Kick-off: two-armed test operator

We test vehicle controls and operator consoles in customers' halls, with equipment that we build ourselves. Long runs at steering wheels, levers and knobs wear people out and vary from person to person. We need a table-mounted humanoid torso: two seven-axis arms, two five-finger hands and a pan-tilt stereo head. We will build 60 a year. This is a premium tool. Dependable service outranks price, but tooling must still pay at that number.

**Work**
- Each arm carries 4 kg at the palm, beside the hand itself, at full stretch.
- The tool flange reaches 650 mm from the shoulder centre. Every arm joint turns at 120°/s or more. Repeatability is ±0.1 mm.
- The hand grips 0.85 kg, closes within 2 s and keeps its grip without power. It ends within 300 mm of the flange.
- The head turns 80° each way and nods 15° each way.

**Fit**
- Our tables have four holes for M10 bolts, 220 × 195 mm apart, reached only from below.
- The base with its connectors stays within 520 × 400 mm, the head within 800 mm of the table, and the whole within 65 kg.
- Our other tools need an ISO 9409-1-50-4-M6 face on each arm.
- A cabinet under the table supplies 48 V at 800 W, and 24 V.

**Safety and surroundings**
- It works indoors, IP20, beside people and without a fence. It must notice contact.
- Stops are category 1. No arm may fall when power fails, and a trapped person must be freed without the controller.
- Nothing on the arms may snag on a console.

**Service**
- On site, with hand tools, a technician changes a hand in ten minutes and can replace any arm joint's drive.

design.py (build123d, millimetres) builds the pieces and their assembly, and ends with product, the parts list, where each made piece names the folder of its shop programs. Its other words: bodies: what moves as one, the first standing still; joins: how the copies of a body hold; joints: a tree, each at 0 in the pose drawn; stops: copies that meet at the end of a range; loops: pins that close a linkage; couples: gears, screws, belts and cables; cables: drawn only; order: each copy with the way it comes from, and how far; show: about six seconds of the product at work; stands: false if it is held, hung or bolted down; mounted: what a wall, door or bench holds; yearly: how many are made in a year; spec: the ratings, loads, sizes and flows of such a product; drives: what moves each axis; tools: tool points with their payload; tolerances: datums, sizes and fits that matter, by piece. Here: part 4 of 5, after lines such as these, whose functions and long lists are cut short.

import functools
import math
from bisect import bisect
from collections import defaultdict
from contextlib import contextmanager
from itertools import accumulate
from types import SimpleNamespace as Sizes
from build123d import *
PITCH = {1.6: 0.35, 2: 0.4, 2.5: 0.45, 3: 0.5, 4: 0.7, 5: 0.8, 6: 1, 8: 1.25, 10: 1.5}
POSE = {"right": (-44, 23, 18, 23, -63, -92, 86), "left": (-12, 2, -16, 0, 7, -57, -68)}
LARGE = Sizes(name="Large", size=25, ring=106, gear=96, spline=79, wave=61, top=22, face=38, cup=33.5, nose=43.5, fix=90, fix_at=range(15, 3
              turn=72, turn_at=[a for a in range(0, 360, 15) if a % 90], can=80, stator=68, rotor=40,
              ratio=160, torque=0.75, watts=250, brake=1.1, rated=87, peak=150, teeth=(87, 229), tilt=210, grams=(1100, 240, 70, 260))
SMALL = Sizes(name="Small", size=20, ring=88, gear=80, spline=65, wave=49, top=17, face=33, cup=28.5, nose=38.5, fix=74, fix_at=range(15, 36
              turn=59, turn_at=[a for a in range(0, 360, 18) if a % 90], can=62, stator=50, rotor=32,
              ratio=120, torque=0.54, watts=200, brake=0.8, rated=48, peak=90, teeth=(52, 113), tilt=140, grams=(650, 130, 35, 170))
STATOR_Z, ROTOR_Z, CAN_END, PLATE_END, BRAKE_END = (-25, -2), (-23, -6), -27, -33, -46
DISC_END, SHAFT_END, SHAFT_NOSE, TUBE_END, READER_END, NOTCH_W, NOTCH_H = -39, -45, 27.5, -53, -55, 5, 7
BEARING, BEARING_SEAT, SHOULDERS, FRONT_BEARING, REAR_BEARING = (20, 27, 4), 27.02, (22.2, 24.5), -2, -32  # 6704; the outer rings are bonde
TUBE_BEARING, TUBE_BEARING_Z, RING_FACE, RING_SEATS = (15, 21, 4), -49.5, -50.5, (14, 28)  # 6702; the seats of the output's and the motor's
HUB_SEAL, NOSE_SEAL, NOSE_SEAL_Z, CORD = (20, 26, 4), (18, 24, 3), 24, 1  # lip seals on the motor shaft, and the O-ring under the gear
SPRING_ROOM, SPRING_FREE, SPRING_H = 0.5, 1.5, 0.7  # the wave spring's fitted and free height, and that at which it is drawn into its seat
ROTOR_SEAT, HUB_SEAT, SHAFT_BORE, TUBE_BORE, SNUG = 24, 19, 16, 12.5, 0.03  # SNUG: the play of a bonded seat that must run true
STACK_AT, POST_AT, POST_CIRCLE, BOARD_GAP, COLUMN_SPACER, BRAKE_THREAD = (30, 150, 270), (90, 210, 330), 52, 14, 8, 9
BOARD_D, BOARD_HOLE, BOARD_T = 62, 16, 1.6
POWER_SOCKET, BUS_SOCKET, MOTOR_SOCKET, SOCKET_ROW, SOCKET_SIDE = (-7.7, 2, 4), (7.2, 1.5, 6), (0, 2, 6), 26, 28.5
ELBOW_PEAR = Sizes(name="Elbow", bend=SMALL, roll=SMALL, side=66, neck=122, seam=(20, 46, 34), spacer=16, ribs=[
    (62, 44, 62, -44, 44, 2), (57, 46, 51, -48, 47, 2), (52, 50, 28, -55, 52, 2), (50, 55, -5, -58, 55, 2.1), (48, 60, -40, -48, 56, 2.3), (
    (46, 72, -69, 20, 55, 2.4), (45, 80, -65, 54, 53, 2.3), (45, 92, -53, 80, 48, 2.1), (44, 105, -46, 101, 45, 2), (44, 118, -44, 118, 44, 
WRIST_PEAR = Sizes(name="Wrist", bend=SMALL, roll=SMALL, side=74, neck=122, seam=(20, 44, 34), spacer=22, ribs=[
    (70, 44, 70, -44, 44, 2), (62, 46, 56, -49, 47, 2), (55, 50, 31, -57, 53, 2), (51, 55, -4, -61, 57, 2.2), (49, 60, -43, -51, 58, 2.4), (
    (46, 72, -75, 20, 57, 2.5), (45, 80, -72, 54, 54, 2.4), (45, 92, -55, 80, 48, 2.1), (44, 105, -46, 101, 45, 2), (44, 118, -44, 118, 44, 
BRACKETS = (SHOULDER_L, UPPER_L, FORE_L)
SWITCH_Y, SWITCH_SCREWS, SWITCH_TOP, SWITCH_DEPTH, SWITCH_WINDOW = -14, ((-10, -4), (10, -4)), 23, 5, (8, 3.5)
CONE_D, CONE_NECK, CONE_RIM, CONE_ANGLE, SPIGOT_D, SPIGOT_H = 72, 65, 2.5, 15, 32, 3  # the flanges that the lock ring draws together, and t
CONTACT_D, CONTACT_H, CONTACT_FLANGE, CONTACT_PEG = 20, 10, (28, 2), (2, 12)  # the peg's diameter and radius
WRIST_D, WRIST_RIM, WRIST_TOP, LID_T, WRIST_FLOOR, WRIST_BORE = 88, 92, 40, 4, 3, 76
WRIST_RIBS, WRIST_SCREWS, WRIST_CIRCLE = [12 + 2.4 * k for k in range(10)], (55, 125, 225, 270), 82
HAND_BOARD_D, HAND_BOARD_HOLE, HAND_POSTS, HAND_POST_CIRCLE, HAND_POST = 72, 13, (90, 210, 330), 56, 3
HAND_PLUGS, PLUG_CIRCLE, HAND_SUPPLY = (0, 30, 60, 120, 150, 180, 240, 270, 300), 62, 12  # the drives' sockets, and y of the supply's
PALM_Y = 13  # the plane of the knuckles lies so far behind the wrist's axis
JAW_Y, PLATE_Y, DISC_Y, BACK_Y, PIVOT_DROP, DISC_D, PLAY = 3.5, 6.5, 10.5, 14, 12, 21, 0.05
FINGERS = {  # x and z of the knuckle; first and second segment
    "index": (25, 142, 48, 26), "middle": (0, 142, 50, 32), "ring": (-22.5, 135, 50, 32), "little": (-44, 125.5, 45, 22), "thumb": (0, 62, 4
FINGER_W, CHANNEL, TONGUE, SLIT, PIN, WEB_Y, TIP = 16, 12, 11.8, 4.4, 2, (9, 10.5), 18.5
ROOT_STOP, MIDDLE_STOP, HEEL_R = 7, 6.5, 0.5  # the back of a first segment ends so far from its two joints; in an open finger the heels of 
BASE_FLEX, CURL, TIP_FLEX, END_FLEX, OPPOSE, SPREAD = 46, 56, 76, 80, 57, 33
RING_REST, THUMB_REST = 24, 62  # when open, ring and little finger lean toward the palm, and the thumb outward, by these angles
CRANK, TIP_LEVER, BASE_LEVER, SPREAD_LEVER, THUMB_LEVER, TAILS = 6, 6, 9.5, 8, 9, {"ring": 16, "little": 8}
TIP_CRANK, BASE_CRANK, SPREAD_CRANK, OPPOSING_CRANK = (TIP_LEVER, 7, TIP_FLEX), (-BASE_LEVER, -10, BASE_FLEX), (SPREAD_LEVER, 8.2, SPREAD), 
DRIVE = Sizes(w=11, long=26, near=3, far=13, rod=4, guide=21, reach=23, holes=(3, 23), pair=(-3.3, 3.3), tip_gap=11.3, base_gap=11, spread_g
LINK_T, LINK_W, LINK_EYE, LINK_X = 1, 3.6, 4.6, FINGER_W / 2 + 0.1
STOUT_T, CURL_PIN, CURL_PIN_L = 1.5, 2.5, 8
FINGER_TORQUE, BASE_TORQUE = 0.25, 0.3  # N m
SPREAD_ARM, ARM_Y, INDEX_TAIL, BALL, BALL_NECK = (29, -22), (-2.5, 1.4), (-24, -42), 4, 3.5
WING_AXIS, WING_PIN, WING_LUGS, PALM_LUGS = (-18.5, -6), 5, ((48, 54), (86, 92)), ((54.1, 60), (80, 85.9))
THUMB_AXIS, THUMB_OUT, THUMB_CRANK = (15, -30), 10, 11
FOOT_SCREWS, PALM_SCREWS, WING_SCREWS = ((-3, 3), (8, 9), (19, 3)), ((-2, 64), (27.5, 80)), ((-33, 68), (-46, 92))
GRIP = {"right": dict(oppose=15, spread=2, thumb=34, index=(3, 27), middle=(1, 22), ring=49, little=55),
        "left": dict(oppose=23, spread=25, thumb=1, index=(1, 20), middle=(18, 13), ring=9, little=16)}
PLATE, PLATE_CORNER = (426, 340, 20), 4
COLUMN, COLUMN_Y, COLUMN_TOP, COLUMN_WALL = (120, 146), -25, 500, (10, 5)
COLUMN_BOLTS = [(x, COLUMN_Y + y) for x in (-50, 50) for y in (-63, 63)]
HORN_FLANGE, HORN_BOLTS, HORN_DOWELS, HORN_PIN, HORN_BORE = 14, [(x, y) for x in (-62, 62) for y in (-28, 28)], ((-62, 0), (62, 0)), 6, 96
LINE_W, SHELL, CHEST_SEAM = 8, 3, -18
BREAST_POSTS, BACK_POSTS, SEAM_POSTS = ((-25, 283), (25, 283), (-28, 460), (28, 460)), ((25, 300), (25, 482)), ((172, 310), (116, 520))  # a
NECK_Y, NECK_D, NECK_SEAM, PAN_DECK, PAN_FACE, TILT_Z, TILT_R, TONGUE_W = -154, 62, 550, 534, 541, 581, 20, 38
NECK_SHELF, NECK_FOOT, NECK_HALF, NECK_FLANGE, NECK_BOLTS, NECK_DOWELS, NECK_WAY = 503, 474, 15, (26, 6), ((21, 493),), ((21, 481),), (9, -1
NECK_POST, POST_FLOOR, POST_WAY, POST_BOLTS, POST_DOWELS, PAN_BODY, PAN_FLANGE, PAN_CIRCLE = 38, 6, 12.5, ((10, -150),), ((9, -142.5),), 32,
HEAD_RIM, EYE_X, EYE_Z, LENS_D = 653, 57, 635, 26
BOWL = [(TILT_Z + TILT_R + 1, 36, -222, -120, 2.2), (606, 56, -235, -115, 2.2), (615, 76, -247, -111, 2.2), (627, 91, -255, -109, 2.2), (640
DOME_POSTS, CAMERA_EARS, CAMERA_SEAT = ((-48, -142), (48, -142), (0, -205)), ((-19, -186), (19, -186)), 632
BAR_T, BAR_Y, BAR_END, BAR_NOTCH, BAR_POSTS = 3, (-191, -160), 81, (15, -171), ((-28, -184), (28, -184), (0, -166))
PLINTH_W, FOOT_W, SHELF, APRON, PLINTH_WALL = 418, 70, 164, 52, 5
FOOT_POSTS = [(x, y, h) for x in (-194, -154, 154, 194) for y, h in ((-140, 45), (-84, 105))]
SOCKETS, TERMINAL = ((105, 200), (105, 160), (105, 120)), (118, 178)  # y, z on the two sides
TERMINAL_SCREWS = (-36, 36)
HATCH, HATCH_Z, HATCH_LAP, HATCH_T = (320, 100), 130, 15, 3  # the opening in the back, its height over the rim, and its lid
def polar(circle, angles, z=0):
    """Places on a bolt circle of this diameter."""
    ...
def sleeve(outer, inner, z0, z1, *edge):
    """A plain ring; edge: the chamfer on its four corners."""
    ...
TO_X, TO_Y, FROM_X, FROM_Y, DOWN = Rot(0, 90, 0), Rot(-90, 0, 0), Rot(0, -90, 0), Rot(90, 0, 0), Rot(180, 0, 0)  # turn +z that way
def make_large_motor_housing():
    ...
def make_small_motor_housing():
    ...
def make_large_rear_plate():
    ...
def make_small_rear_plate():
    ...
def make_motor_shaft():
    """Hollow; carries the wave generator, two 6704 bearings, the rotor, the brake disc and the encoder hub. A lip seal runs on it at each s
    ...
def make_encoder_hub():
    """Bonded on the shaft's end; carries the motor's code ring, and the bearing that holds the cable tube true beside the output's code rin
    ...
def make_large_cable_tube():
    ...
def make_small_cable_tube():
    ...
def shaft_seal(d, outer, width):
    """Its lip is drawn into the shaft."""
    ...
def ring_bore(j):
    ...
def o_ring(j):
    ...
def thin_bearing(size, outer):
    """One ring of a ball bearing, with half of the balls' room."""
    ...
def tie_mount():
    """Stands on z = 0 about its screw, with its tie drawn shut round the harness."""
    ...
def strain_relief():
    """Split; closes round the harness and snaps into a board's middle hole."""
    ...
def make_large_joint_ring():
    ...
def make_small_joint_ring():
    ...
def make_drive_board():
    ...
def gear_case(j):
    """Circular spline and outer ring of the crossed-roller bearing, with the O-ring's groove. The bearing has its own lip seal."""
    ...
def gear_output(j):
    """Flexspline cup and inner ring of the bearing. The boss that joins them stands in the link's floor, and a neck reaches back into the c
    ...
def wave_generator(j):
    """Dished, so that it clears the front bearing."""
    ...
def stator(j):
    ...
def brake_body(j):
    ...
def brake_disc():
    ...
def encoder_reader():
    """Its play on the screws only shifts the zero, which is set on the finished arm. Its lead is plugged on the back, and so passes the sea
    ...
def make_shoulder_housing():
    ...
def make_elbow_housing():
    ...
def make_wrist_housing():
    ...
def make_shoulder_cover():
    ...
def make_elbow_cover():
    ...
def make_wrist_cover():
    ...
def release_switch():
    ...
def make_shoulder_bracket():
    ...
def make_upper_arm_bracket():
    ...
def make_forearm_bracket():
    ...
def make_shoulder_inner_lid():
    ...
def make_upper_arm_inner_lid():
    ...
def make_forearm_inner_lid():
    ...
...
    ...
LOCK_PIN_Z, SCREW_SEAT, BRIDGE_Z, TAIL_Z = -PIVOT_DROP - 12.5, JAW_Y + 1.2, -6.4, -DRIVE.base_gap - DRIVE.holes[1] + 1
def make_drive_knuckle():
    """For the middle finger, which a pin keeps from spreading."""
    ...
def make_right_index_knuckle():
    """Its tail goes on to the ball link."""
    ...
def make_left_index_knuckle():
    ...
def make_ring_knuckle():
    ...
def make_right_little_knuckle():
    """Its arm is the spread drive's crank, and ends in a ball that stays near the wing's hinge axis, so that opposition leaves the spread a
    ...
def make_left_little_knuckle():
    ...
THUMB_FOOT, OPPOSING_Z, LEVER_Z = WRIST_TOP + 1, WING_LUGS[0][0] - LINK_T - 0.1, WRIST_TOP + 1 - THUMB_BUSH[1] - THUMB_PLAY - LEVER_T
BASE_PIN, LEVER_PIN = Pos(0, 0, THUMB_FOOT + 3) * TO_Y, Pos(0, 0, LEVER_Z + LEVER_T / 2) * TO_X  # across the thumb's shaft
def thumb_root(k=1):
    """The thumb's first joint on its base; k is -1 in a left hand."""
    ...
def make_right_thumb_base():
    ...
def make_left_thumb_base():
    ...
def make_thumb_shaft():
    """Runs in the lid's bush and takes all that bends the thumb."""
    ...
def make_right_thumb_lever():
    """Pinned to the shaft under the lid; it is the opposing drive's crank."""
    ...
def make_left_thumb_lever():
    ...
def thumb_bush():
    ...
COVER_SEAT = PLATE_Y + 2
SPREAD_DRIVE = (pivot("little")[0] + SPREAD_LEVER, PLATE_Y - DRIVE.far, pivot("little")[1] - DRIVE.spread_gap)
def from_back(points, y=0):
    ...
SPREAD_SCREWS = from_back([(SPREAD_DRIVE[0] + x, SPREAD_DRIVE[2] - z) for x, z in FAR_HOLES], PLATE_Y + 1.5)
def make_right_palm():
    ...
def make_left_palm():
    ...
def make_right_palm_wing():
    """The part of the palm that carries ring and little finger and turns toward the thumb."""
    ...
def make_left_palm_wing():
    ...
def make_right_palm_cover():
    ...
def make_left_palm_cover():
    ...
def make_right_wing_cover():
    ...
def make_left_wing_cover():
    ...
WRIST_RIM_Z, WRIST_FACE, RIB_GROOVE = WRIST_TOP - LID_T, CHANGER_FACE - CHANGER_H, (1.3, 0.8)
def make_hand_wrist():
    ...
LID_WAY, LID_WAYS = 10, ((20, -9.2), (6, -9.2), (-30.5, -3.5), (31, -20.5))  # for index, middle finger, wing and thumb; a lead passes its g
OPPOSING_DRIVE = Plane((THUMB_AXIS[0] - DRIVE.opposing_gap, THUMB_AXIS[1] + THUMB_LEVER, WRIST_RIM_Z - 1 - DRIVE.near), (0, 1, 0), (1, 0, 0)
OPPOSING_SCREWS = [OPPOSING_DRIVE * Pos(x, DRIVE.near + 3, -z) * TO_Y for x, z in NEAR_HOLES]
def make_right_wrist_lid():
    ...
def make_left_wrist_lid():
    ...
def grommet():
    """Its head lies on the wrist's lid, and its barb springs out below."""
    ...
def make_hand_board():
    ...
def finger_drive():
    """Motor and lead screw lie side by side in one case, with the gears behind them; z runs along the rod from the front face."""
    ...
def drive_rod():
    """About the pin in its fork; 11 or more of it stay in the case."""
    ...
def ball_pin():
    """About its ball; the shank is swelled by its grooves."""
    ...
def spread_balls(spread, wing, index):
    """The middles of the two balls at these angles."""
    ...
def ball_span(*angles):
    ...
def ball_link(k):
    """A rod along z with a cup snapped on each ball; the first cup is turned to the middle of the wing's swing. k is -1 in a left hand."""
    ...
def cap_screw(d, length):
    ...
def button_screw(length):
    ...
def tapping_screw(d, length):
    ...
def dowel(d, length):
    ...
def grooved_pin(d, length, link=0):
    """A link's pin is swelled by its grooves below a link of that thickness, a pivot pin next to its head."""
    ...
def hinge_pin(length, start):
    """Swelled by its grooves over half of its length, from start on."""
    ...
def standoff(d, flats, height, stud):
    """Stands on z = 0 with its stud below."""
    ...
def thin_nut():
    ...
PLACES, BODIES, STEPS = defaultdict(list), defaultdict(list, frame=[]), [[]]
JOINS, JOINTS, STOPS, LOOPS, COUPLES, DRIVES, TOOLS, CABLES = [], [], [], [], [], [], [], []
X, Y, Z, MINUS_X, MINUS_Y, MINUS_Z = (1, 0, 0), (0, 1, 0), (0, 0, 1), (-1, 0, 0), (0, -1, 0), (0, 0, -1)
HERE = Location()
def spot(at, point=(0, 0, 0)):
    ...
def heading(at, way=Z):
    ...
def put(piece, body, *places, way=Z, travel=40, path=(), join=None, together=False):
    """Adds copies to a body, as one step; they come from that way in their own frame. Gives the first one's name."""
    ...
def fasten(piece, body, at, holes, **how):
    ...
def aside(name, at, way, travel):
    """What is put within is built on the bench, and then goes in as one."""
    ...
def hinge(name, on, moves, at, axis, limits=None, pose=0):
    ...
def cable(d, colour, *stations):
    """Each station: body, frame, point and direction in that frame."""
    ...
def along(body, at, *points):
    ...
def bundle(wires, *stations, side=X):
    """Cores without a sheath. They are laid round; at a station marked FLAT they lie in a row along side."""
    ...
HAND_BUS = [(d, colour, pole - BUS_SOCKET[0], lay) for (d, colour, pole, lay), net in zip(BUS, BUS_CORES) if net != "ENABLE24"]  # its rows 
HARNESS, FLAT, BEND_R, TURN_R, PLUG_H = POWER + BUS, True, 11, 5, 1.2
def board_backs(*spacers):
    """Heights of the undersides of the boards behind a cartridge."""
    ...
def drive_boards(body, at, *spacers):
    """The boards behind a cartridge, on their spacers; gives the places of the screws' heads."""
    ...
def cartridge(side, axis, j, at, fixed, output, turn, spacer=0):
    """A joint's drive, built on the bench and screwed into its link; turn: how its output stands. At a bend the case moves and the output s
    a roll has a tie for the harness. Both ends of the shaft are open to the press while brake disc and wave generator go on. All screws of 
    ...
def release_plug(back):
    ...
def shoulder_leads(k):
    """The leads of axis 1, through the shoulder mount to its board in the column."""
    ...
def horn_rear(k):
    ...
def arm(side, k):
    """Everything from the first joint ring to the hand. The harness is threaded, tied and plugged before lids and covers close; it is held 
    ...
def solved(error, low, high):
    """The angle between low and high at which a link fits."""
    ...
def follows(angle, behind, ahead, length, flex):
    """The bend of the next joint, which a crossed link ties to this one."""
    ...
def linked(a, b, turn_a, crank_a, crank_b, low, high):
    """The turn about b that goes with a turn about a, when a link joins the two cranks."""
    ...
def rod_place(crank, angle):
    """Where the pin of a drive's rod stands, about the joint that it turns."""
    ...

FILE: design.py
def hand(side, wrist, tool):
    """All frames are worked out for a right hand, and mirrored in the palm's middle for a left one."""
    k, grip, Side, palm = -SIDES[side], GRIP[side], side.title(), wrist * Pos(0, PALM_Y, 0)

    def flip(v):
        return (k * v[0], v[1], v[2])

    def on(at):
        return palm * Plane(origin=flip(tuple(at.position)), x_dir=tuple(k * c for c in flip(heading(at, X))), z_dir=flip(heading(at))).location

    def fit(piece, body, *places, way=Z, travel=25, **how):
        return put(piece, body, *map(on, places), way=flip(way), travel=travel, **how)

    def joint(name, parent, child, at, axis, limits, pose):
        hinge(f"{side} {name}", parent, child, on(at), tuple(k * c for c in flip(axis)), limits, pose)

    def bar(piece, body, ends, normal, way=Z):
        """A link between two pins, each given as its body and its place; it swings on the first."""
        (first, a), (second, b) = ends
        start = Vector(spot(on(a)))
        at = Plane(origin=start, x_dir=Vector(spot(on(b))) - start, z_dir=heading(on(a), flip(normal))).location
        put(piece, body, at, way=way, travel=10)
        hinge(body, first, body, at, Z)
        LOOPS.append({"between": [body, second], "at": spot(on(b)), "axis": heading(at)})

    def drive_unit(name, body, lever_body, case, at, crank, angle, way):
        """A drive with the link pinned in its rod. at: the joint that it turns, with x along the joint's axis and z along the rod."""
        slide, rod_at, face = f"{side} {name} rod", at * rod_place(crank, angle), Pos(-STOUT_T / 2, 0, 0)
        with aside(f"{side} {name} actuator", on(case), flip(way), 25):
            parts = [fit("Finger drive", body, case), fit("Drive rod", slide, rod_at, together=True)]
            JOINTS.append({"name": slide, "type": "slide", "on": body, "moves": slide, "at": spot(on(rod_at)), "axis": heading(on(rod_at))})
            bar("Drive link", f"{side} {name} drive link", [(slide, rod_at * face), (lever_body, at * Pos(0, *crank_pin(crank, angle)) * face)], X, way=X)
            fit("Crank pin 2x4", slide, rod_at * TO_X * Pos(0, 0, -DRIVE.rod / 2), join=(parts[1], "press"))
        return parts

    def pin_crank(body, lever, at, crank, angle, length, start):
        """Pins a drive's link to its lever; the pin begins at this x."""
        fit(f"Crank pin 2x{length}", body, at * Pos(start, *crank_pin(crank, angle)) * TO_X, join=(lever, "press"))

    def rate(driven, parts, torque, lever):
        DRIVES.append({"joint": f"{side} {driven}", "by": parts, "rated": torque, "peak": 2 * torque, "speed": math.floor(math.degrees(DRIVE.speed / lever))})

    def finger(name, root, base, knuckle_piece):
        """Three segments on a knuckle, with their drives and links; gives the knuckle's name and the way of the tip drive's lead."""
        (_, _, first, second), two_drives = FINGERS[name], name in ("index", "middle")
        size = {"middle": "Long", "ring": "Long"}.get(name, name.title())
        bodies = [f"{side} {name} {n}" for n in (1, 2, 3)]
        a, b = grip[name] if two_drives else (grip[name], follows(grip[name], KNUCKLE_PIN, MIDDLE_PIN, first, TIP_FLEX))
        c = follows(b, FIRST_PIN, END_PIN, second, END_FLEX)
        rest = root * Rot(RING_REST * (name in TAILS), 0, 0)
        one = rest * Rot(a, 0, 0)
        two = one * Pos(0, 0, first) * Rot(b, 0, 0)
        three = two * Pos(0, 0, second) * Rot(c, 0, 0)
        joint(name, base, bodies[0], one, X, (0, BASE_FLEX if two_drives else CURL), a)
        joint(f"{name} middle joint", bodies[0], bodies[1], two, X, (0, TIP_FLEX) if two_drives else None, b)
        joint(f"{name} end joint", bodies[1], bodies[2], three, X, None, c)
        holder = fit(knuckle_piece, base, root if name != "thumb" else root * thumb_root().inverse())
        if two_drives:
            base_parts = drive_unit(f"{name} base", base, bodies[0], root * Pos(0, -BASE_LEVER, -DRIVE.base_gap) * Rot(0, 0, 180), root, BASE_CRANK, a, Y)
            fit("Screw M1.6x4", base, *(root * Pos(x, SCREW_SEAT, -DRIVE.base_gap - z) * TO_Y for x, z in FAR_HOLES))
        with aside(f"{side} {name} segments", on(one), Z, 25):
            channel = fit(f"{size} first segment", bodies[0], one)
            case, knee = one * Pos(0, TIP_LEVER, first - DRIVE.tip_gap), one * Pos(0, 0, first)
            with aside(f"{side} {name} drive", on(one), Z, 50):
                middle = fit(f"{size} second segment", bodies[1], two)
                parts = drive_unit(name, *bodies[:2], case, knee, TIP_CRANK, b, MINUS_Z)
                pin_crank(bodies[1], middle, knee, TIP_CRANK, b, 10, -5)
            rate(f"{name} middle joint" if two_drives else name, parts, FINGER_TORQUE, TIP_LEVER * (1 if two_drives else TIP_FLEX / CURL))
            fit("Screw M1.6x4", bodies[0], *(case * Pos(x, WEB_Y[1] - TIP_LEVER, -z) * TO_Y for x, z in NEAR_HOLES))
            fit("Hinge pin 2x16", bodies[1], two * TO_X * Pos(0, 0, -FINGER_W / 2), join=(middle, "press"))
            fit("Large pad", bodies[0], case * Pos(0, -DRIVE.far, -DRIVE.long / 2) * FROM_Y, join=(parts[0], "glue"))
            fit("Small pad", bodies[1], two * pad_place(second), join=(middle, "glue"))
            end = fit("End segment", bodies[2], three)
            fit("Hinge pin 2x16", bodies[1], three * TO_X * Pos(0, 0, -FINGER_W / 2), join=(middle, "press"))
            fit("Fingertip", bodies[2], three, join=(end, "glue"))
            pins = [(bodies[0], one * Pos(-LINK_X, FIRST_PIN[0], first + FIRST_PIN[1])), (bodies[2], three * Pos(-LINK_X, *END_PIN))]
            bar(f"{size} tip link", f"{side} {name} tip link", pins, MINUS_X)
            for (body, pin), piece in zip(pins, (channel, end)):
                fit("Link pin 2x3", body, pin * FROM_X * Pos(0, 0, LINK_T + PLAY), join=(piece, "press"))
        fit("Hinge pin 2x16", base, root * TO_X * Pos(0, 0, -FINGER_W / 2), join=(holder, "press"))
        STOPS.append({"joint": f"{side} {name}", "at": -a, "between": [channel, holder]})
        if two_drives:
            STOPS.append({"joint": f"{side} {name} middle joint", "at": -b, "between": [middle, channel]})
            pin_crank(bodies[0], channel, root, BASE_CRANK, a, FINGER_W, -FINGER_W / 2)
            rate(name, base_parts, BASE_TORQUE, BASE_LEVER)
        else:
            for n, (out, turn) in enumerate(((1, TO_X), (-1, FROM_X)), 1):
                pins = [(base, rest * Pos(out * LINK_X, *KNUCKLE_PIN)), (bodies[1], two * Pos(out * LINK_X, *MIDDLE_PIN))]
                bar(f"{name.title()} curl link", f"{side} {name} curl link {n}", pins, (out, 0, 0))
                for (body, pin), piece in zip(pins, (holder, middle)):
                    fit("Link pin 2.5x8", body, pin * turn * Pos(0, 0, STOUT_T + PLAY), join=(piece, "press"))
        return holder, (bodies[0], one, first - DRIVE.tip_gap - DRIVE.long)

    def lead(*stations):
        cable(1.2, "black plastic", *((body, on(at), flip(point), flip(way)) for body, at, point, way in stations))

    def round_wrist(start, plug, level):
        """At least a third of a turn of slack, by which the lid is held aside while the leads are plugged."""
        end, z, seat = start + (plug - start - 120) % 360 + 120, WRIST_TOP - 12 - 1.4 * level, WRIST_FLOOR + HAND_POST + BOARD_T + 4
        return [*((tool, Pos(0, -PALM_Y) * Rot(0, 0, start + 35 + (end - start - 65) * n / 3), (WRIST_BORE / 2 - 3, 0, z), Y) for n in range(4)),
                (tool, Pos(0, -PALM_Y) * Rot(0, 0, plug), (PLUG_CIRCLE / 2, 0, seat), MINUS_Z)]

    def down_to_board(x, y, plug, level):
        return [*along(tool, HERE, ((x, y, WRIST_TOP + 2), MINUS_Z), ((x, y, WRIST_RIM_Z - 2.5), MINUS_Z)), *round_wrist(math.degrees(math.atan2(y + PALM_Y, x)), plug, level)]

    def spread_root(name, angle):
        return Pos(pivot(name)[0], 0, pivot(name)[1]) * Rot(0, -angle, 0) * Pos(0, 0, PIVOT_DROP)

    def spread_pin(body, root, holder):
        fit("Pivot pin 3x10", body, root * Pos(0, BACK_Y, -PIVOT_DROP) * TO_Y, join=(holder, "press"))

    wing_turn = linked(THUMB_AXIS, WING_AXIS, -grip["oppose"], THUMB_PIN, WING_CRANK, -5, OPPOSE + 10)
    ring_turn = linked(pivot("little"), pivot("ring"), grip["spread"], (0, -TAILS["little"]), (0, -TAILS["ring"]), -5, SPREAD)
    index_turn = solved(lambda angle: ball_span(grip["spread"], wing_turn, angle) - ball_span(0, 0, 0), -5, SPREAD)
    wing_at = Pos(*WING_AXIS) * Rot(0, 0, wing_turn) * Pos(*WING_AXIS).inverse()
    thumb_at = Pos(*THUMB_AXIS) * Rot(0, 0, -grip["oppose"])
    wing, thumb, index, ring, little = (f"{side} {name}" for name in ("wing", "thumb base", "index knuckle", "ring knuckle", "little knuckle"))
    roots = {"index": spread_root("index", -index_turn), "middle": spread_root("middle", 0), "ring": wing_at * spread_root("ring", ring_turn), "little": wing_at * spread_root("little", grip["spread"])}
    joint("opposition", tool, thumb, thumb_at, MINUS_Z, (0, OPPOSE), grip["oppose"])
    joint("wing", tool, wing, Pos(*WING_AXIS, WING_LUGS[1][0]), Z, None, 0)
    for name, body, parent, limits in (("spread", little, wing, (0, SPREAD)), ("ring spread", ring, wing, None), ("index spread", index, tool, None)):
        joint(name, parent, body, roots[body.split()[1]] * Pos(0, 0, -PIVOT_DROP), MINUS_Y, limits, grip["spread"])
    leads, knuckles = {}, {}

    shell = put("Hand wrist", tool, wrist)
    put("Contact block", tool, wrist * Pos(0, 0, WRIST_FACE - SPIGOT_H) * Rot(0, 180, 0), join=(shell, "glue"))
    fasten("Spacer 3", tool, wrist, polar(HAND_POST_CIRCLE, HAND_POSTS, WRIST_FLOOR))
    put("Hand board", tool, wrist * Pos(0, 0, WRIST_FLOOR + HAND_POST))
    fasten("Screw M2.5x10", tool, wrist, polar(HAND_POST_CIRCLE, HAND_POSTS, WRIST_FLOOR + HAND_POST + BOARD_T))
    with aside(f"{side} hand top", wrist, Z, 30):
        lid = put(f"{Side} wrist lid", tool, wrist)
        fit("Grommet", tool, *(Pos(x, y, WRIST_TOP) for x, y in LID_WAYS), join=(lid, "snap"))
        fit("Thumb bush", tool, Pos(*THUMB_AXIS), join=(lid, "press"))
        lever_at = OPPOSING_DRIVE * Pos(-THUMB_LEVER, 0, DRIVE.opposing_gap) * Rot(0, 0, -90)
        rate("opposition", drive_unit("opposition", tool, thumb, OPPOSING_DRIVE, lever_at, OPPOSING_CRANK, grip["oppose"], MINUS_Y), BASE_TORQUE, THUMB_LEVER)
        fit("Screw M1.6x6", tool, *OPPOSING_SCREWS)
        with aside(f"{side} thumb", wrist, Z, 30):
            knuckles["thumb"], leads["thumb"] = finger("thumb", thumb_at * thumb_root(), thumb, f"{Side} thumb base")
            shaft = fit("Thumb shaft", thumb, thumb_at, way=MINUS_Z)
            fit("Hinge pin 2x10", thumb, thumb_at * BASE_PIN * Pos(0, 0, -5), join=(shaft, "press"))
        lever = fit(f"{Side} thumb lever", thumb, thumb_at, way=MINUS_Z)
        fit("Hinge pin 2x10", thumb, thumb_at * LEVER_PIN * Pos(0, 0, -5), join=(shaft, "press"))
        pin_crank(thumb, lever, lever_at, OPPOSING_CRANK, grip["oppose"], 10, lever_at.position.Z - LEVER_Z - 10)
        with aside(f"{side} palm", wrist, Z, 20):
            plate = fit(f"{Side} palm", tool, HERE)
            balls = spread_balls(grip["spread"], wing_turn, index_turn)
            for name, body, piece in (("index", index, f"{Side} index knuckle"), ("middle", tool, "Drive knuckle")):
                with aside(f"{side} {name} finger", on(roots[name]), Z, 45):
                    knuckles[name], leads[name] = finger(name, roots[name], body, piece)
                spread_pin(body, roots[name], knuckles[name])
            fit("Hinge pin 2x10", tool, roots["middle"] * Pos(0, BACK_Y - 10, LOCK_PIN_Z) * TO_Y, join=(plate, "press"))
            fit("Ball pin", index, balls[1] * TO_Y, way=MINUS_Z, join=(knuckles["index"], "press"))
            with aside(f"{side} wing", on(wing_at), flip(MINUS_X), 20):
                leaf = fit(f"{Side} palm wing", wing, wing_at)
                pins = {name: (body, roots[name] * Pos(0, JAW_Y - 0.1, -PIVOT_DROP - TAILS[name])) for name, body in (("ring", ring), ("little", little))}
                for name, body, piece, way in (("ring", ring, "Ring knuckle", Z), ("little", little, f"{Side} little knuckle", flip((-1, 0, 1)))):
                    with aside(f"{side} {name} finger", on(roots[name]), way, 45):
                        knuckles[name], leads[name] = finger(name, roots[name], body, piece)
                    spread_pin(body, roots[name], knuckles[name])
                    if name == "ring":
                        bar("Spread link", f"{side} spread link", pins.values(), MINUS_Y)
                    fit("Link pin 2x3", body, pins[name][1] * FROM_Y * Pos(0, 0, LINK_T + PLAY), join=(knuckles[name], "press"))
                case = wing_at * Pos(*SPREAD_DRIVE) * Rot(0, 0, 180)
                lever_at = wing_at * Pos(pivot("little")[0], SPREAD_DRIVE[1], pivot("little")[1]) * Rot(0, 0, -90)
                rate("spread", drive_unit("spread", wing, little, case, lever_at, SPREAD_CRANK, grip["spread"], Y), BASE_TORQUE, SPREAD_LEVER)
                fit("Screw M1.6x4", wing, *(wing_at * hole for hole in SPREAD_SCREWS))
                pin_crank(little, knuckles["little"], lever_at, SPREAD_CRANK, grip["spread"], 10, SPREAD_DRIVE[1] - ARM_Y[1])
                fit("Ball pin", little, balls[0] * TO_Y, way=MINUS_Z, join=(knuckles["little"], "press"))
                fit(f"{Side} wing cover", wing, wing_at, way=MINUS_Y)
                fit("Tapping screw 2.2x6.5", wing, *(wing_at * hole for hole in from_back(WING_SCREWS, COVER_SEAT)))
            fit("Dowel 5x45", wing, Pos(*WING_AXIS, WING_LUGS[0][0] - 0.5), way=MINUS_Z, travel=50, join=(leaf, "press"))
            (start, end), body = [Vector(spot(on(ball))) for ball in balls], f"{side} index link"
            link = Plane(start, Vector(heading(on(balls[1]), Y)).cross(end - start), end - start).location
            put(f"{Side} ball link", body, link, way=MINUS_Y, travel=15)
            JOINTS.append({"name": body, "type": "ball", "on": little, "moves": body, "at": list(start), "axis": heading(link)})
            LOOPS.append({"type": "ball", "between": [body, index], "at": list(end), "axis": heading(link)})
            fit(f"{Side} palm cover", tool, HERE, way=MINUS_Y)
            fit("Tapping screw 2.2x6.5", tool, *from_back(PALM_SCREWS, COVER_SEAT))
            pins = [(wing, wing_at * Pos(*WING_AXIS) * Pos(*WING_CRANK, OPPOSING_Z + LINK_T)), (thumb, thumb_at * Pos(*THUMB_PIN, OPPOSING_Z + LINK_T))]
            bar("Opposing link", f"{side} opposing link", pins, MINUS_Z)
            fit("Link pin 2x6", wing, pins[0][1] * DOWN * Pos(0, 0, LINK_T + PLAY), join=(leaf, "press"))
        fit("Screw M3x12", tool, *(Pos(x, y, WRIST_RIM_Z - 1) * DOWN for x, y in FOOT_SCREWS))
        fit("Link pin 2x6", thumb, pins[1][1] * Pos(0, 0, PLAY), travel=8, join=(knuckles["thumb"], "press"))
    for angle in WRIST_SCREWS:
        put("Screw M2.5x10", tool, wrist * Rot(0, 0, 90 + k * (angle - 90)) * Pos(WRIST_CIRCLE / 2, 0, WRIST_TOP), path=((0, 0, 11), (80, 0, 0)))

    front = -BASE_LEVER - DRIVE.near - 0.7
    for n, name in enumerate(("index", "middle")):
        body, one, z = leads[name]
        (x, y), knuckle_body, back = LID_WAYS[n], (index, tool)[n], -DRIVE.base_gap - DRIVE.long
        lead(*along(body, one, ((3.5, -4.5, z), MINUS_Z), ((3.5, -9.5, 7), (0, -1, -0.5)), ((3.5, -12.5, 1), MINUS_Z)),
             *along(knuckle_body, roots[name], ((3.5, front, -DRIVE.base_gap), MINUS_Z), ((3.5, front, back), MINUS_Z)),
             (tool, HERE, (x + 1, y, 76), MINUS_Z), *down_to_board(x + 1, y, (150, 240)[n], 2 * n))
        lead((knuckle_body, roots[name], (0, -BASE_LEVER, back), MINUS_Z), (tool, HERE, (x - 1, y, 76), MINUS_Z), *down_to_board(x - 1, y, (180, 270)[n], 2 * n + 1))
    x, y = LID_WAYS[2]
    for n, name in enumerate(("ring", "little")):
        (body, one, z), side_x = leads[name], SPREAD_DRIVE[0] + (DRIVE.w / 2 + 0.8) * (1 - 2 * n)
        lead(*along(body, one, ((0, -4.5, z), MINUS_Z), ((0, -8, 4), (0, -1, -0.6))), *along(wing, wing_at, ((side_x, -5.5, 104), MINUS_Z), ((side_x, -5.5, 76), MINUS_Z), ((-29.8 - 7.2 * n, -5.5, 63), (0.5 * n - 0.2, 0, -1))),
             *down_to_board(x + 1.5 - 3 * n, y - 1, (300, 0)[n], 4 + n))
    lead(*along(wing, wing_at, ((SPREAD_DRIVE[0] - 3, -2.5, SPREAD_DRIVE[2] - DRIVE.long), MINUS_Z), ((-37, -2.5, 64), (0.2, 0, -1))), *down_to_board(x, y + 1.5, 60, 6))
    body, one, z = leads["thumb"]
    lead(*along(body, one, ((0, 4, z), (0, 0.3, -1)), ((0, WEB_Y[0], ROOT_STOP + 1.6), Y), ((0, WEB_Y[1] + 1, ROOT_STOP + 1.4), (0, 1, -0.2))), (tool, HERE, (40, -31, 50), (-0.2, 1.5, -1)), *down_to_board(*LID_WAYS[3], 120, 7))
    lead((tool, OPPOSING_DRIVE, (0, -DRIVE.far + 3, -DRIVE.long), MINUS_Z), *round_wrist(200, 30, 8))
    z = WRIST_FLOOR + HAND_POST + BOARD_T + PLUG_H
    stations = ((0, 0, WRIST_FACE - SPIGOT_H + CONTACT_H - CONTACT_FLANGE[1]), Z), ((0, 0, z - TURN_R + 1), Z), ((0, TURN_R, z + 1), Y), ((0, HAND_SUPPLY, z), Y)
    bundle(HAND_BUS, *along(tool, wrist, *((*station, FLAT) for station in stations)))
    return shell


# ---------------------------------------------------------------- body and head
def head():
    put("Neck post", "frame", PAN, travel=60)
    fasten("Screw M4x12", "frame", HERE, [Pos(x, y, NECK_SHELF + POST_FLOOR) for x, y in both(POST_BOLTS)], travel=50)
    put("Pan servo", "frame", PAN)
    pan = put("Pan servo output", "neck", PAN, together=True)
    fasten("Screw M2x6", "frame", PAN, polar(PAN_CIRCLE, STACK_AT, PAN_DECK + 2))
    fork = put("Neck fork", "neck", HERE)
    fasten("Screw M2.5x8", "neck", PAN, polar(PAN_SCREWS, STACK_AT, FORK_FLOOR), travel=70)
    with aside("head", HERE, Z, 50):
        bowl = put("Head bowl", "head", HERE)
        put("Tilt servo", "head", TILT)
        tilt = put("Tilt servo output", "neck", TILT, together=True)
        fasten("Screw M2.5x8", "head", TILT, [Pos(x, 0, SERVO_BACK - 3) * DOWN for x in (-8, 8)], travel=12)
        put("Camera bar", "head", BAR_AT)
        fasten("Tapping screw 2.9x13", "head", BAR_AT, [Pos(x, y, BAR_T) for x, y in BAR_POSTS])
        put("Camera", "head", *(Pos(k * EYE_X, 0, 0) for k in (-1, 1)))
        fasten("Screw M2x6", "head", HERE, [ear * Pos(0, 0, 2) for ear in camera_ears()])
        put("Visor", "head", HERE, way=MINUS_Y, join=(bowl, "glue"))
        put("Head lid", "head", HERE)
        fasten("Tapping screw 2.9x13", "head", HERE, [Pos(x, y, DOME_SEAT - 4) * DOWN for x, y in DOME_POSTS], travel=60)
    fasten("Screw M2.5x12", "neck", TILT, polar(TILT_SCREWS, STACK_AT, CHEEK_SEAT))
    put("Dowel 5x16", "neck", TILT * Pos(0, 0, -30), way=MINUS_Z, join=(fork, "glue"))
    hinge("pan", "frame", "neck", PAN * Pos(0, 0, PAN_FACE), Z, (-90, 90))
    hinge("tilt", "neck", "head", TILT, Z, (-20, 20))
    DRIVES.extend([{"joint": "pan", "by": ["Pan servo-1", pan], "rated": 1, "peak": 2.5, "speed": 180}, {"joint": "tilt", "by": ["Tilt servo-1", tilt], "rated": 1, "peak": 2.5, "speed": 180}])


def torso():
    put("Base plate", "frame", HERE)
    put("Column", "frame", HERE)
    fasten("Screw M8x30", "frame", HERE, [Pos(x, y, 9) * DOWN for x, y in COLUMN_BOLTS])
    for height in (45, 105):
        put(f"Post {height}", "frame", *(Pos(x, y, PLATE[2]) for x, y, h in FOOT_POSTS if h == height))
    with aside("plinth", HERE, Z, 500):
        put("Plinth", "frame", HERE)
        put("Arm socket", "frame", *SOCKETS_AT[:2])
        put("Head socket", "frame", SOCKETS_AT[2])
        put("Socket nut", "frame", *(at * Pos(0, 0, -PLINTH_WALL - 8) for at in SOCKETS_AT), way=MINUS_Z, travel=20)
        put("Terminal block", "frame", TERMINAL_AT)
        fasten("Screw M3x8", "frame", TERMINAL_AT, [Pos(x, 0, 2.5) for x in TERMINAL_SCREWS])
    fasten("Button screw M4x10", "frame", Pos(0, 0, FOOT_GRIP), FEET_AT)
    with aside("hatch", HATCH_AT, Z, 40):
        put("Hatch lid", "frame", HATCH_AT)
        put("Release switch", "frame", HATCH_SWITCH, way=MINUS_Z)
        fasten("Screw M2x6", "frame", HATCH_AT, [Pos(x, y, HATCH_T) for x, y in HATCH_SWITCH_SCREWS])
    fasten("Button screw M4x8", "frame", HATCH_AT, [Pos(x, y, HATCH_T) for x, y in HATCH_SCREWS])
    for side, k in SIDES.items():
        foot = horn_frame(k) * HORN_FOOT
        fasten("Dowel 6x16", "frame", foot, [Pos(x, y, -8) for x, y in HORN_DOWELS], join=("Column-1", "press"))
        horn = put("Shoulder mount", "frame", horn_frame(k), way=heading(HORN_FOOT))
        fasten("Screw M6x20", "frame", foot, [Pos(x, y, HORN_SEAT) for x, y in HORN_BOLTS], travel=25)
        turn = Vector(heading(horn_rear(k), X)).get_signed_angle(Vector(heading(mount(k), X)), axis_one(k)) + POSE[side][0]
        cartridge(side, 0, LARGE, horn_rear(k), "frame", f"{side} link 1", turn)
        put("Large joint ring", "frame", mount(k), join=(horn, "glue"))
        fasten("Screw M3x14", "frame", column_board(k), drive_boards("frame", column_board(k), COLUMN_SPACER))
        shoulder_leads(k)
    fasten("Dowel 3x8", "frame", HERE, [at * Pos(0, 0, -4) for at in on_column(NECK_DOWELS)], join=("Column-1", "press"))
    bracket_piece = put("Neck bracket", "frame", HERE, way=MINUS_Y)
    fasten("Screw M4x12", "frame", HERE, [at * Pos(0, 0, NECK_FLANGE[1]) for at in on_column(NECK_BOLTS)])
    fasten("Dowel 3x8", "frame", HERE, [Pos(x, y, NECK_SHELF - 4) for x, y in both(POST_DOWELS)], join=(bracket_piece, "press"))
    for side, k in SIDES.items():
        put(f"{side.title()} flank", "frame", HERE, way=heading(mount(k)), travel=120)
    with aside("breast", HERE, MINUS_Y, 150):
        panel = put("Breast panel", "frame", HERE)
        put("Chest trim", "frame", HERE, way=MINUS_Y, travel=150, join=(panel, "glue"))
    fasten("Tapping screw 2.9x13", "frame", HERE, [Pos(x, COLUMN_FRONT + COLUMN_WALL[1], z) * TO_Y for x, z in BREAST_POSTS], travel=300)
    head()
    for side in SIDES:
        put(f"{side.title()} back shell", "frame", HERE, way=(0, 1, 1), travel=250)
    fasten("Button screw M4x10", "frame", HERE, [Pos(x, COLUMN_BACK + BACK_GRIP, z) * TO_Y for x, z in both(BACK_POSTS)], travel=60)
    fasten("Tapping screw 2.9x13", "frame", HERE, [Pos(x, CHEST_SEAM + SEAM_GRIP, z) * TO_Y for x, z in both(SEAM_POSTS)], travel=100)


def trunk_cables():
    """From the sockets through the column to the shoulders and the head, and the cords that hang outside."""
    def riser(n, x, y=0):
        level = 190 - 14 * n
        return [("frame", SOCKETS_AT[n], (0, y, -14), MINUS_Z), *along("frame", HERE, ((x + 50, SOCKETS[n][0] - 10 + y, level), (-1, -0.2, 0)), ((x, COLUMN_BACK + 5, level), MINUS_Y), ((x, COLUMN_Y, level + 70), Z))]
    back = board_backs(COLUMN_SPACER)[0]
    for n, k in enumerate(SIDES.values()):
        bundle(HARNESS, *riser(n, 14 * k), *along("frame", column_board(k), *([((-14, -70, back - 45), Y)] if k < 0 else []), ((0, -SOCKET_ROW - 16, back - 4), (0, 1, 0.8)), ((0, -SOCKET_ROW, back + PLUG_H), Y, FLAT)))
        cable(1, "blue plastic", ("frame", HATCH_SWITCH, (3 * k, SWITCH_Y, SWITCH_TOP - 5), MINUS_Z), *along("frame", HERE, ((k - 26, COLUMN_BACK + 5, 170), MINUS_Y), ((k - 30, COLUMN_Y - 30, 240), Z)),
              *along("frame", column_board(k), ((-SOCKET_SIDE - 7, -50, back - 20), Y), *release_plug(back)))
    for d, x, y, colour in ((2, -1.5, 1, "black PVC"), (2, 1.5, 1, "black PVC"), (1.2, -0.7, -2, "red PVC"), (1.2, 0.7, -2, "blue PVC")):
        lane, lift = 2.2 * x, NECK_SHELF + 2.5
        rise = [*riser(2, lane, -lane), *along("frame", HERE, ((lane, COLUMN_Y + 30, COLUMN_TOP - 70), Z), ((lane, COLUMN_Y - 40, lift), MINUS_Y), ((lane, NECK_WAY[1] + 5, lift), MINUS_Y),
                                           ((lane, NECK_WAY[1] - 14, NECK_SHELF - 6), MINUS_Y)), *along("frame", PAN, ((x, y + 8, NECK_SHELF - 6), MINUS_Y), ((x, y, NECK_SHELF + 2), Z))]
        neck = [*along("neck", PAN, ((x, y, FORK_FLOOR), Z), ((2 * x, 12, NECK_SEAM + 5), Y), ((2 * x, 25, TILT_Z - 12), Z)), ("head", PAN, (2 * x, 25, BOWL[0][0] + 4), Z)]
        if y > 0:
            cable(d, colour, *rise, *neck, ("head", HERE, (math.copysign(EYE_X, x), -156, EYE_Z + 3), (x, -1, 0)), ("head", HERE, (math.copysign(EYE_X, x) + 4 * x, -172, EYE_Z + 3), MINUS_Y))
        else:
            cable(d, colour, *rise, ("frame", PAN, (x, -6.5, PAN_DECK - 18), Z))
            cable(d, colour, *rise, *neck, *along("head", PAN, ((x, 12, BOWL[0][0] + 16), MINUS_Y), ((x, 0, BOWL[0][0] + 4), MINUS_Z), ((x, 0, TILT_Z + TILT_BODY / 2), MINUS_Z)))
    cable(2.5, "green PVC", ("frame", TERMINAL_AT, (0, 0, -12), MINUS_Z), ("frame", HERE, (0, 120, 150), X), ("frame", SOCKETS_AT[2], (0, 4, -14), Z))
    for n, (y, z) in enumerate(SOCKETS):
        x = PLINTH_W / 2 + 74 - 9 * n
        cable(8, "black rubber", ("frame", SOCKETS_AT[n], (0, 0, 32), Z), *along("frame", HERE, ((x, y + 5, z - 45), MINUS_Z), ((x, y + 75, 4), Y), ((x, y + 140, 4), Y)))


torso()
for name, sign in SIDES.items():
    arm(name, sign)
trunk_cables()


def copies(piece, shape):
    return [at * shape for at in PLACES[piece]]


if __name__ == "__main__":
    assembly = Compound(children=[
        *copies("Base plate", make_base_plate()),  # Base plate
        *copies("Column", make_column()),  # Column
        *copies("Plinth", make_plinth()),  # Plinth
        *copies("Hatch lid", make_hatch_lid()),  # Hatch lid
        *copies("Shoulder mount", make_shoulder_mount()),  # Shoulder mount
        *copies("Large motor housing", make_large_motor_housing()),  # Large motor housing
        *copies("Motor shaft", make_motor_shaft()),  # Motor shaft
        *copies("Large rear plate", make_large_rear_plate()),  # Large rear plate
        *copies("Encoder hub", make_encoder_hub()),  # Encoder hub
        *copies("Large cable tube", make_large_cable_tube()),  # Large cable tube
        *copies("Large joint ring", make_large_joint_ring()),  # Large joint ring
        *copies("Drive board", make_drive_board()),  # Drive board
        *copies("Right flank", make_right_flank()),  # Right flank
        *copies("Left flank", make_left_flank()),  # Left flank
        *copies("Breast panel", make_breast_panel()),  # Breast panel
        *copies("Chest trim", make_chest_trim()),  # Chest trim
        *copies("Neck bracket", make_neck_bracket()),  # Neck bracket
        *copies("Neck post", make_neck_post()),  # Neck post
        *copies("Neck fork", make_neck_fork()),  # Neck fork
        *copies("Head bowl", make_head_bowl()),  # Head bowl
        *copies("Camera bar", make_camera_bar()),  # Camera bar
        *copies("Visor", make_visor()),  # Visor
        *copies("Head lid", make_head_lid()),  # Head lid
        *copies("Right back shell", make_right_back_shell()),  # Right back shell
        *copies("Left back shell", make_left_back_shell()),  # Left back shell
        *copies("Shoulder bracket", make_shoulder_bracket()),  # Shoulder bracket
        *copies("Shoulder inner lid", make_shoulder_inner_lid()),  # Shoulder inner lid
        *copies("Shoulder housing", make_shoulder_housing()),  # Shoulder housing
        *copies("Small motor housing", make_small_motor_housing()),  # Small motor housing
        *copies("Small rear plate", make_small_rear_plate()),  # Small rear plate
        *copies("Small cable tube", make_small_cable_tube()),  # Small cable tube

        *copies("Small joint ring", make_small_joint_ring()),  # Small joint ring
        *copies("Shoulder outer lid", make_shoulder_outer_lid()),  # Shoulder outer lid
        *copies("Shoulder cover", make_shoulder_cover()),  # Shoulder cover
        *copies("Upper arm bracket", make_upper_arm_bracket()),  # Upper arm bracket
        *copies("Upper arm inner lid", make_upper_arm_inner_lid()),  # Upper arm inner lid
        *copies("Elbow housing", make_elbow_housing()),  # Elbow housing
        *copies("Upper arm outer lid", make_upper_arm_outer_lid()),  # Upper arm outer lid
        *copies("Elbow cover", make_elbow_cover()),  # Elbow cover
        *copies("Forearm bracket", make_forearm_bracket()),  # Forearm bracket
        *copies("Forearm inner lid", make_forearm_inner_lid()),  # Forearm inner lid
        *copies("Wrist housing", make_wrist_housing()),  # Wrist housing
        *copies("Forearm outer lid", make_forearm_outer_lid()),  # Forearm outer lid
        *copies("Wrist cover", make_wrist_cover()),  # Wrist cover
        *copies("Tool hub", make_tool_hub()),  # Tool hub
        *copies("Tool collar", make_tool_collar()),  # Tool collar
        *copies("Changer", make_changer()),  # Changer
        *copies("Lock half", make_lock_half()),  # Lock half
        *copies("Hand wrist", make_hand_wrist()),  # Hand wrist
        *copies("Hand board", make_hand_board()),  # Hand board
        *copies("Right wrist lid", make_right_wrist_lid()),  # Right wrist lid
        *copies("Right thumb base", make_right_thumb_base()),  # Right thumb base
        *copies("Thumb shaft", make_thumb_shaft()),  # Thumb shaft
        *copies("Right thumb lever", make_right_thumb_lever()),  # Right thumb lever
        *copies("Thumb first segment", make_thumb_first_segment()),  # Thumb first segment
        *copies("Thumb second segment", make_thumb_second_segment()),  # Thumb second segment
        *copies("Large pad", make_large_pad()),  # Large pad
        *copies("Small pad", make_small_pad()),  # Small pad
        *copies("End segment", make_end_segment()),  # End segment
        *copies("Fingertip", make_fingertip()),  # Fingertip
        *copies("Drive link", make_drive_link()),  # Drive link
        *copies("Thumb tip link", make_thumb_tip_link()),  # Thumb tip link
        *copies("Thumb curl link", make_thumb_curl_link()),  # Thumb curl link
        *copies("Right palm", make_right_palm()),  # Right palm
        *copies("Drive knuckle", make_drive_knuckle()),  # Drive knuckle
        *copies("Right index knuckle", make_right_index_knuckle()),  # Right index knuckle
        *copies("Index first segment", make_index_first_segment()),  # Index first segment
        *copies("Index second segment", make_index_second_segment()),  # Index second segment
        *copies("Index tip link", make_index_tip_link()),  # Index tip link
        *copies("Long first segment", make_long_first_segment()),  # Long first segment
        *copies("Long second segment", make_long_second_segment()),  # Long second segment
        *copies("Long tip link", make_long_tip_link()),  # Long tip link
        *copies("Right palm cover", make_right_palm_cover()),  # Right palm cover
        *copies("Right palm wing", make_right_palm_wing()),  # Right palm wing
        *copies("Ring knuckle", make_ring_knuckle()),  # Ring knuckle
        *copies("Ring curl link", make_ring_curl_link()),  # Ring curl link
        *copies("Right little knuckle", make_right_little_knuckle()),  # Right little knuckle
        *copies("Little first segment", make_little_first_segment()),  # Little first segment
        *copies("Little second segment", make_little_second_segment()),  # Little second segment
        *copies("Little tip link", make_little_tip_link()),  # Little tip link
        *copies("Little curl link", make_little_curl_link()),  # Little curl link
        *copies("Spread link", make_spread_link()),  # Spread link
        *copies("Right wing cover", make_right_wing_cover()),  # Right wing cover
        *copies("Opposing link", make_opposing_link()),  # Opposing link
        *copies("Left wrist lid", make_left_wrist_lid()),  # Left wrist lid
        *copies("Left thumb base", make_left_thumb_base()),  # Left thumb base
        *copies("Left thumb lever", make_left_thumb_lever()),  # Left thumb lever
        *copies("Left index knuckle", make_left_index_knuckle()),  # Left index knuckle
        *copies("Left palm", make_left_palm()),  # Left palm
        *copies("Left palm cover", make_left_palm_cover()),  # Left palm cover
        *copies("Left palm wing", make_left_palm_wing()),  # Left palm wing
        *copies("Left little knuckle", make_left_little_knuckle()),  # Left little knuckle
        *copies("Left wing cover", make_left_wing_cover()),  # Left wing cover
        *copies("Post 45", standoff(4, 7, 45, 8)),  # Post 45
        *copies("Post 105", standoff(4, 7, 105, 8)),  # Post 105
        *copies("Arm socket", socket()),  # Arm socket
        *copies("Head socket", socket()),  # Head socket
        *copies("Socket nut", thin_nut()),  # Socket nut
        *copies("Terminal block", terminal_block()),  # Terminal block
        *copies("Button screw M4x10", button_screw(10)),  # Button screw M4x10
        *copies("Button screw M4x8", button_screw(8)),  # Button screw M4x8
        *copies("Large stator", stator(LARGE)),  # Large stator
        *copies("Wave spring", sleeve(BEARING[1] - 0.2, 23.5, 0, SPRING_H)),  # Wave spring
        *copies("Large rotor", sleeve(LARGE.rotor, ROTOR_SEAT, *ROTOR_Z, 0.3)),  # Large rotor
        *copies("Bearing inner ring", thin_bearing(BEARING, False)),  # Bearing inner ring
        *copies("Bearing outer ring", thin_bearing(BEARING, True)),  # Bearing outer ring
        *copies("Tube bearing inner ring", thin_bearing(TUBE_BEARING, False)),  # Tube bearing inner ring
        *copies("Tube bearing outer ring", thin_bearing(TUBE_BEARING, True)),  # Tube bearing outer ring
        *copies("Hub seal", shaft_seal(*HUB_SEAL)),  # Hub seal
        *copies("Nose seal", shaft_seal(*NOSE_SEAL)),  # Nose seal
        *copies("Large O-ring", o_ring(LARGE)),  # Large O-ring
        *copies("Small O-ring", o_ring(SMALL)),  # Small O-ring
        *copies("Large brake", brake_body(LARGE)),  # Large brake
        *copies("Large brake disc", brake_disc()),  # Large brake disc
        *copies("Large gear case", gear_case(LARGE)),  # Large gear case
        *copies("Large gear output", gear_output(LARGE)),  # Large gear output
        *copies("Large wave generator", wave_generator(LARGE)),  # Large wave generator
        *copies("Motor code ring", sleeve(38, RING_SEATS[1], TUBE_END + 0.2, TUBE_BEARING_Z)),  # Motor code ring
        *copies("Output code ring", sleeve(25, RING_SEATS[0], TUBE_END, RING_FACE)),  # Output code ring
        *copies("Tie mount", tie_mount()),  # Tie mount
        *copies("Strain relief", strain_relief()),  # Strain relief
        *copies("Encoder reader", encoder_reader()),  # Encoder reader
        *copies("Spacer 8", sleeve(6, 3.2, 0, COLUMN_SPACER)),  # Spacer 8
        *copies("Spacer 14", sleeve(6, 3.2, 0, BOARD_GAP)),  # Spacer 14
        *copies("Spacer 16", sleeve(6, 3.2, 0, ELBOW_PEAR.spacer)),  # Spacer 16
        *copies("Spacer 22", sleeve(6, 3.2, 0, WRIST_PEAR.spacer)),  # Spacer 22
        *copies("Pan servo", pan_servo()),  # Pan servo
        *copies("Pan servo output", servo_output(24, 9, PAN_DECK - 4, PAN_FACE, PAN_SCREWS)),  # Pan servo output
        *copies("Tilt servo", tilt_servo()),  # Tilt servo
        *copies("Tilt servo output", servo_output(18, 0, 11, TONGUE_W / 2, TILT_SCREWS)),  # Tilt servo output
        *copies("Camera", camera()),  # Camera
        *copies("Small stator", stator(SMALL)),  # Small stator
        *copies("Small rotor", sleeve(SMALL.rotor, ROTOR_SEAT, *ROTOR_Z, 0.3)),  # Small rotor
        *copies("Small brake", brake_body(SMALL)),  # Small brake
        *copies("Small brake disc", brake_disc()),  # Small brake disc
        *copies("Small gear case", gear_case(SMALL)),  # Small gear case
        *copies("Small gear output", gear_output(SMALL)),  # Small gear output
        *copies("Small wave generator", wave_generator(SMALL)),  # Small wave generator
        *copies("Release switch", release_switch()),  # Release switch
        *copies("Contact block", contact_block()),  # Contact block
        *copies("Spacer 3", sleeve(5, 2.7, 0, HAND_POST)),  # Spacer 3
        *copies("Grommet", grommet()),  # Grommet
        *copies("Thumb bush", thumb_bush()),  # Thumb bush
        *copies("Ball pin", ball_pin()),  # Ball pin
        *copies("Right ball link", ball_link(1)),  # Right ball link
        *copies("Left ball link", ball_link(-1)),  # Left ball link
        *copies("Finger drive", finger_drive()),  # Finger drive
        *copies("Drive rod", drive_rod()),  # Drive rod
        *copies("Hinge pin 2x10", hinge_pin(10, 2.5)),  # Hinge pin 2x10
        *copies("Hinge pin 2x16", hinge_pin(16, 4)),  # Hinge pin 2x16
        *copies("Screw M1.6x4", cap_screw(1.6, 4)),  # Screw M1.6x4
        *copies("Screw M1.6x6", cap_screw(1.6, 6)),  # Screw M1.6x6
        *copies("Screw M2x6", cap_screw(2, 6)),  # Screw M2x6
        *copies("Screw M2.5x8", cap_screw(2.5, 8)),  # Screw M2.5x8
        *copies("Screw M2.5x10", cap_screw(2.5, 10)),  # Screw M2.5x10
        *copies("Screw M2.5x12", cap_screw(2.5, 12)),  # Screw M2.5x12
        *copies("Screw M2.5x16", cap_screw(2.5, 16)),  # Screw M2.5x16
        *copies("Screw M3x6", cap_screw(3, 6)),  # Screw M3x6
        *copies("Screw M3x8", cap_screw(3, 8)),  # Screw M3x8
        *copies("Screw M3x12", cap_screw(3, 12)),  # Screw M3x12
        *copies("Screw M3x14", cap_screw(3, 14)),  # Screw M3x14
        *copies("Screw M3x16", cap_screw(3, 16)),  # Screw M3x16
        *copies("Screw M3x20", cap_screw(3, 20)),  # Screw M3x20
        *copies("Screw M3x25", cap_screw(3, 25)),  # Screw M3x25
        *copies("Screw M3x30", cap_screw(3, 30)),  # Screw M3x30
        *copies("Screw M3x35", cap_screw(3, 35)),  # Screw M3x35
        *copies("Screw M3x40", cap_screw(3, 40)),  # Screw M3x40
        *copies("Screw M3x50", cap_screw(3, 50)),  # Screw M3x50
        *copies("Screw M3x55", cap_screw(3, 55)),  # Screw M3x55
        *copies("Screw M4x12", cap_screw(4, 12)),  # Screw M4x12
        *copies("Screw M4x40", cap_screw(4, 40)),  # Screw M4x40
        *copies("Screw M6x12", cap_screw(6, 12)),  # Screw M6x12
        *copies("Screw M6x20", cap_screw(6, 20)),  # Screw M6x20
        *copies("Screw M8x30", cap_screw(8, 30)),  # Screw M8x30
        *copies("Dowel 3x8", dowel(3, 8)),  # Dowel 3x8
        *copies("Dowel 3x16", dowel(3, 16)),  # Dowel 3x16
        *copies("Dowel 5x16", dowel(5, 16)),  # Dowel 5x16
        *copies("Dowel 5x45", dowel(5, 45)),  # Dowel 5x45
        *copies("Dowel 6x16", dowel(6, 16)),  # Dowel 6x16
        *copies("Dowel 6x24", dowel(6, 24)),  # Dowel 6x24
        *copies("Crank pin 2x4", dowel(CRANK_PIN, 4)),  # Crank pin 2x4
        *copies("Crank pin 2x10", dowel(CRANK_PIN, 10)),  # Crank pin 2x10
        *copies("Crank pin 2x16", dowel(CRANK_PIN, 16)),  # Crank pin 2x16
        *copies("Link pin 2x3", grooved_pin(PIN, 3, LINK_T)),  # Link pin 2x3
        *copies("Link pin 2x6", grooved_pin(PIN, 6, LINK_T)),  # Link pin 2x6
        *copies("Link pin 2.5x8", grooved_pin(CURL_PIN, CURL_PIN_L, STOUT_T)),  # Link pin 2.5x8
        *copies("Pivot pin 3x10", grooved_pin(3, 10)),  # Pivot pin 3x10
        *copies("Tapping screw 2.2x6.5", tapping_screw(2.2, 6.5)),  # Tapping screw 2.2x6.5
        *copies("Tapping screw 2.9x13", tapping_screw(2.9, 13)),  # Tapping screw 2.9x13
    ])


def made(material, finish, *names):
    return {name: {"folder": name.lower().replace(" ", "_"), "material": material, "finish": finish} for name in names}


def sized(*names):
    return [f"{size} {name}" for size in ("Large", "Small") for name in names]


def handed(*names):
    return [f"{side} {name}" for side in ("Right", "Left") for name in names]


def standard(prefix, norm):
    return {name: {"bought": f"{norm} {name.split()[-1]}"} for name in PLACES if name.startswith(prefix)}


def threads(d, holes, depth):
    return [{"male": False, "d": d, "pitch": PITCH[d], "from": spot(at), "to": spot(at, (0, 0, -depth))} for at in holes]


def unit(name, finish, grams, material="steel", **more):
    return {"bought": name, "finish": finish, "material": material, "grams": grams, **more}


def joint_parts(j):
    gear_g, stator_g, rotor_g, brake_g = j.grams
    gear = f"strain wave gear unit size {j.size}, {j.ratio}:1, long cup, {j.teeth[0]} N m rated and {j.teeth[1]} repeated peak, with sealed crossed-roller bearing for {j.tilt} N m"
    motor, brake = f"frameless torque motor {j.stator} mm, 48 V {j.watts} W {j.torque} N m", f"spring-applied holding brake {j.brake} N m, 24 V 6 W, hollow"
    return {f"{j.name} gear case": unit(gear, "steel", round(0.45 * gear_g)), f"{j.name} wave generator": unit(gear, "steel", round(0.15 * gear_g)),
            f"{j.name} gear output": unit(gear, "steel", round(0.4 * gear_g), threads=threads(3, polar(j.turn, j.turn_at, j.face), 8)),
            f"{j.name} O-ring": {"bought": f"ORING {ring_bore(j)}x{CORD}"},
            f"{j.name} stator": unit(motor, "copper", stator_g),
            f"{j.name} rotor": unit(motor, "nickel", rotor_g),
            f"{j.name} brake": unit(brake, "blackened steel", brake_g, threads=threads(3, [at * DOWN for at in polar(POST_CIRCLE, POST_AT, BRAKE_END)], BRAKE_THREAD)),
            f"{j.name} brake disc": unit(brake, "steel", 25)}


def post(height):
    return unit(f"hexagon spacer M4 x {height}, male-female", "zinc steel", round(0.3 * height), threads=[*threads(4, [Pos(0, 0, height)], 9), {"male": True, "d": 4, "pitch": PITCH[4], "from": [0, 0, 0], "to": [0, 0, -8]}])


FINGER_DRIVE = "micro lead screw actuator 12 V 1 W with encoder, 45 N, 10 mm stroke"
PAN_SERVO, TILT_SERVO = "hollow-shaft servo actuator 32 mm, 24 V 10 W", "servo actuator 26 mm, 24 V 8 W"
WHITE, BLACK, BRIGHT = "white paint", "#17181a paint", "aluminium"
BRACKET_NAMES, PEAR_NAMES = [b.name for b in BRACKETS], [b.pear.name for b in BRACKETS]


def reach(side, *angles):
    return {f"{side} axis {n + 1}": angle - POSE[side][n] for n, angle in enumerate(angles)}


def grasp(side, closed):
    grip = GRIP[side]
    moves = {"opposition": OPPOSE * 0.25 * closed - grip["oppose"], "thumb": CURL * 0.5 * closed - grip["thumb"], "spread": SPREAD * (0.7 - 0.3 * closed) - grip["spread"]}
    for name in ("index", "middle"):
        moves.update({name: BASE_FLEX * 0.6 * closed - grip[name][0], f"{name} middle joint": TIP_FLEX * 0.6 * closed - grip[name][1]})
    moves.update({name: CURL * 0.5 * closed - grip[name] for name in ("ring", "little")})
    return {f"{side} {name}": round(angle, 1) for name, angle in moves.items()}


product = {
    "name": "Dual-arm humanoid torso with five-finger hands",
    "yearly": 60,
    "pieces": {
        **made("aluminium A356", WHITE, "Plinth", "Shoulder mount", *(f"{n} bracket" for n in BRACKET_NAMES), *(f"{n} housing" for n in PEAR_NAMES)),
        **made("PA12", WHITE, *(f"{n} cover" for n in PEAR_NAMES), *(f"{n} {lid} lid" for n in BRACKET_NAMES for lid in ("inner", "outer"))),
        **made("PA12", WHITE, "Breast panel", *handed("flank", "back shell"), "Neck fork", "Head bowl", "Head lid"),
        **made("PA12", "#141a45 paint", "Chest trim"),
        **made("PA12", BLACK, *handed("palm cover", "wing cover")),
        **made("resin", "#0b0c10 plastic", "Visor"),
        **made("aluminium 6061-T6", "#1f2488 paint", *sized("joint ring")),
        **made("aluminium 5052-H32", WHITE, "Hatch lid"),
        **made("aluminium 6061-T6", "#1b2470 paint", "Base plate"),
        **made("aluminium 6063-T6", BRIGHT, "Column"),
        **made("aluminium 6061-T6", BRIGHT, *sized("motor housing", "rear plate", "cable tube"), "Encoder hub", "Tool collar", "Neck bracket", "Neck post"),
        **made("aluminium 5052-H32", BRIGHT, "Camera bar"),
        **made("aluminium 6061-T6", WHITE, "Tool hub"),
        **made("alloy steel 42CrMo4", "steel", "Motor shaft", "Thumb shaft"),
        **made("aluminium 6061-T6", BLACK, "Hand wrist", *handed("wrist lid", "palm", "palm wing")),
        **made("aluminium 7075-T6", BRIGHT, *(f"{n} {s} segment" for n in ("Index", "Long", "Little", "Thumb") for s in ("first", "second")), "End segment", "Drive knuckle", "Ring knuckle"),
        **made("aluminium 7075-T6", BRIGHT, *handed("index knuckle", "little knuckle", "thumb base", "thumb lever"), "Changer", "Lock half"),
        **made("stainless spring steel 301", "stainless steel", *(name for name in PLACES if name.endswith(" link") and "ball" not in name)),
        **made("rubber NBR", "black rubber", "Large pad", "Small pad", "Fingertip"),
        **made("FR4", "green", "Drive board", "Hand board"),
        **joint_parts(LARGE), **joint_parts(SMALL),
        "Tie mount": unit("screw-on cable tie mount M3 with its tie", "white plastic", 0.4, "PA6"),
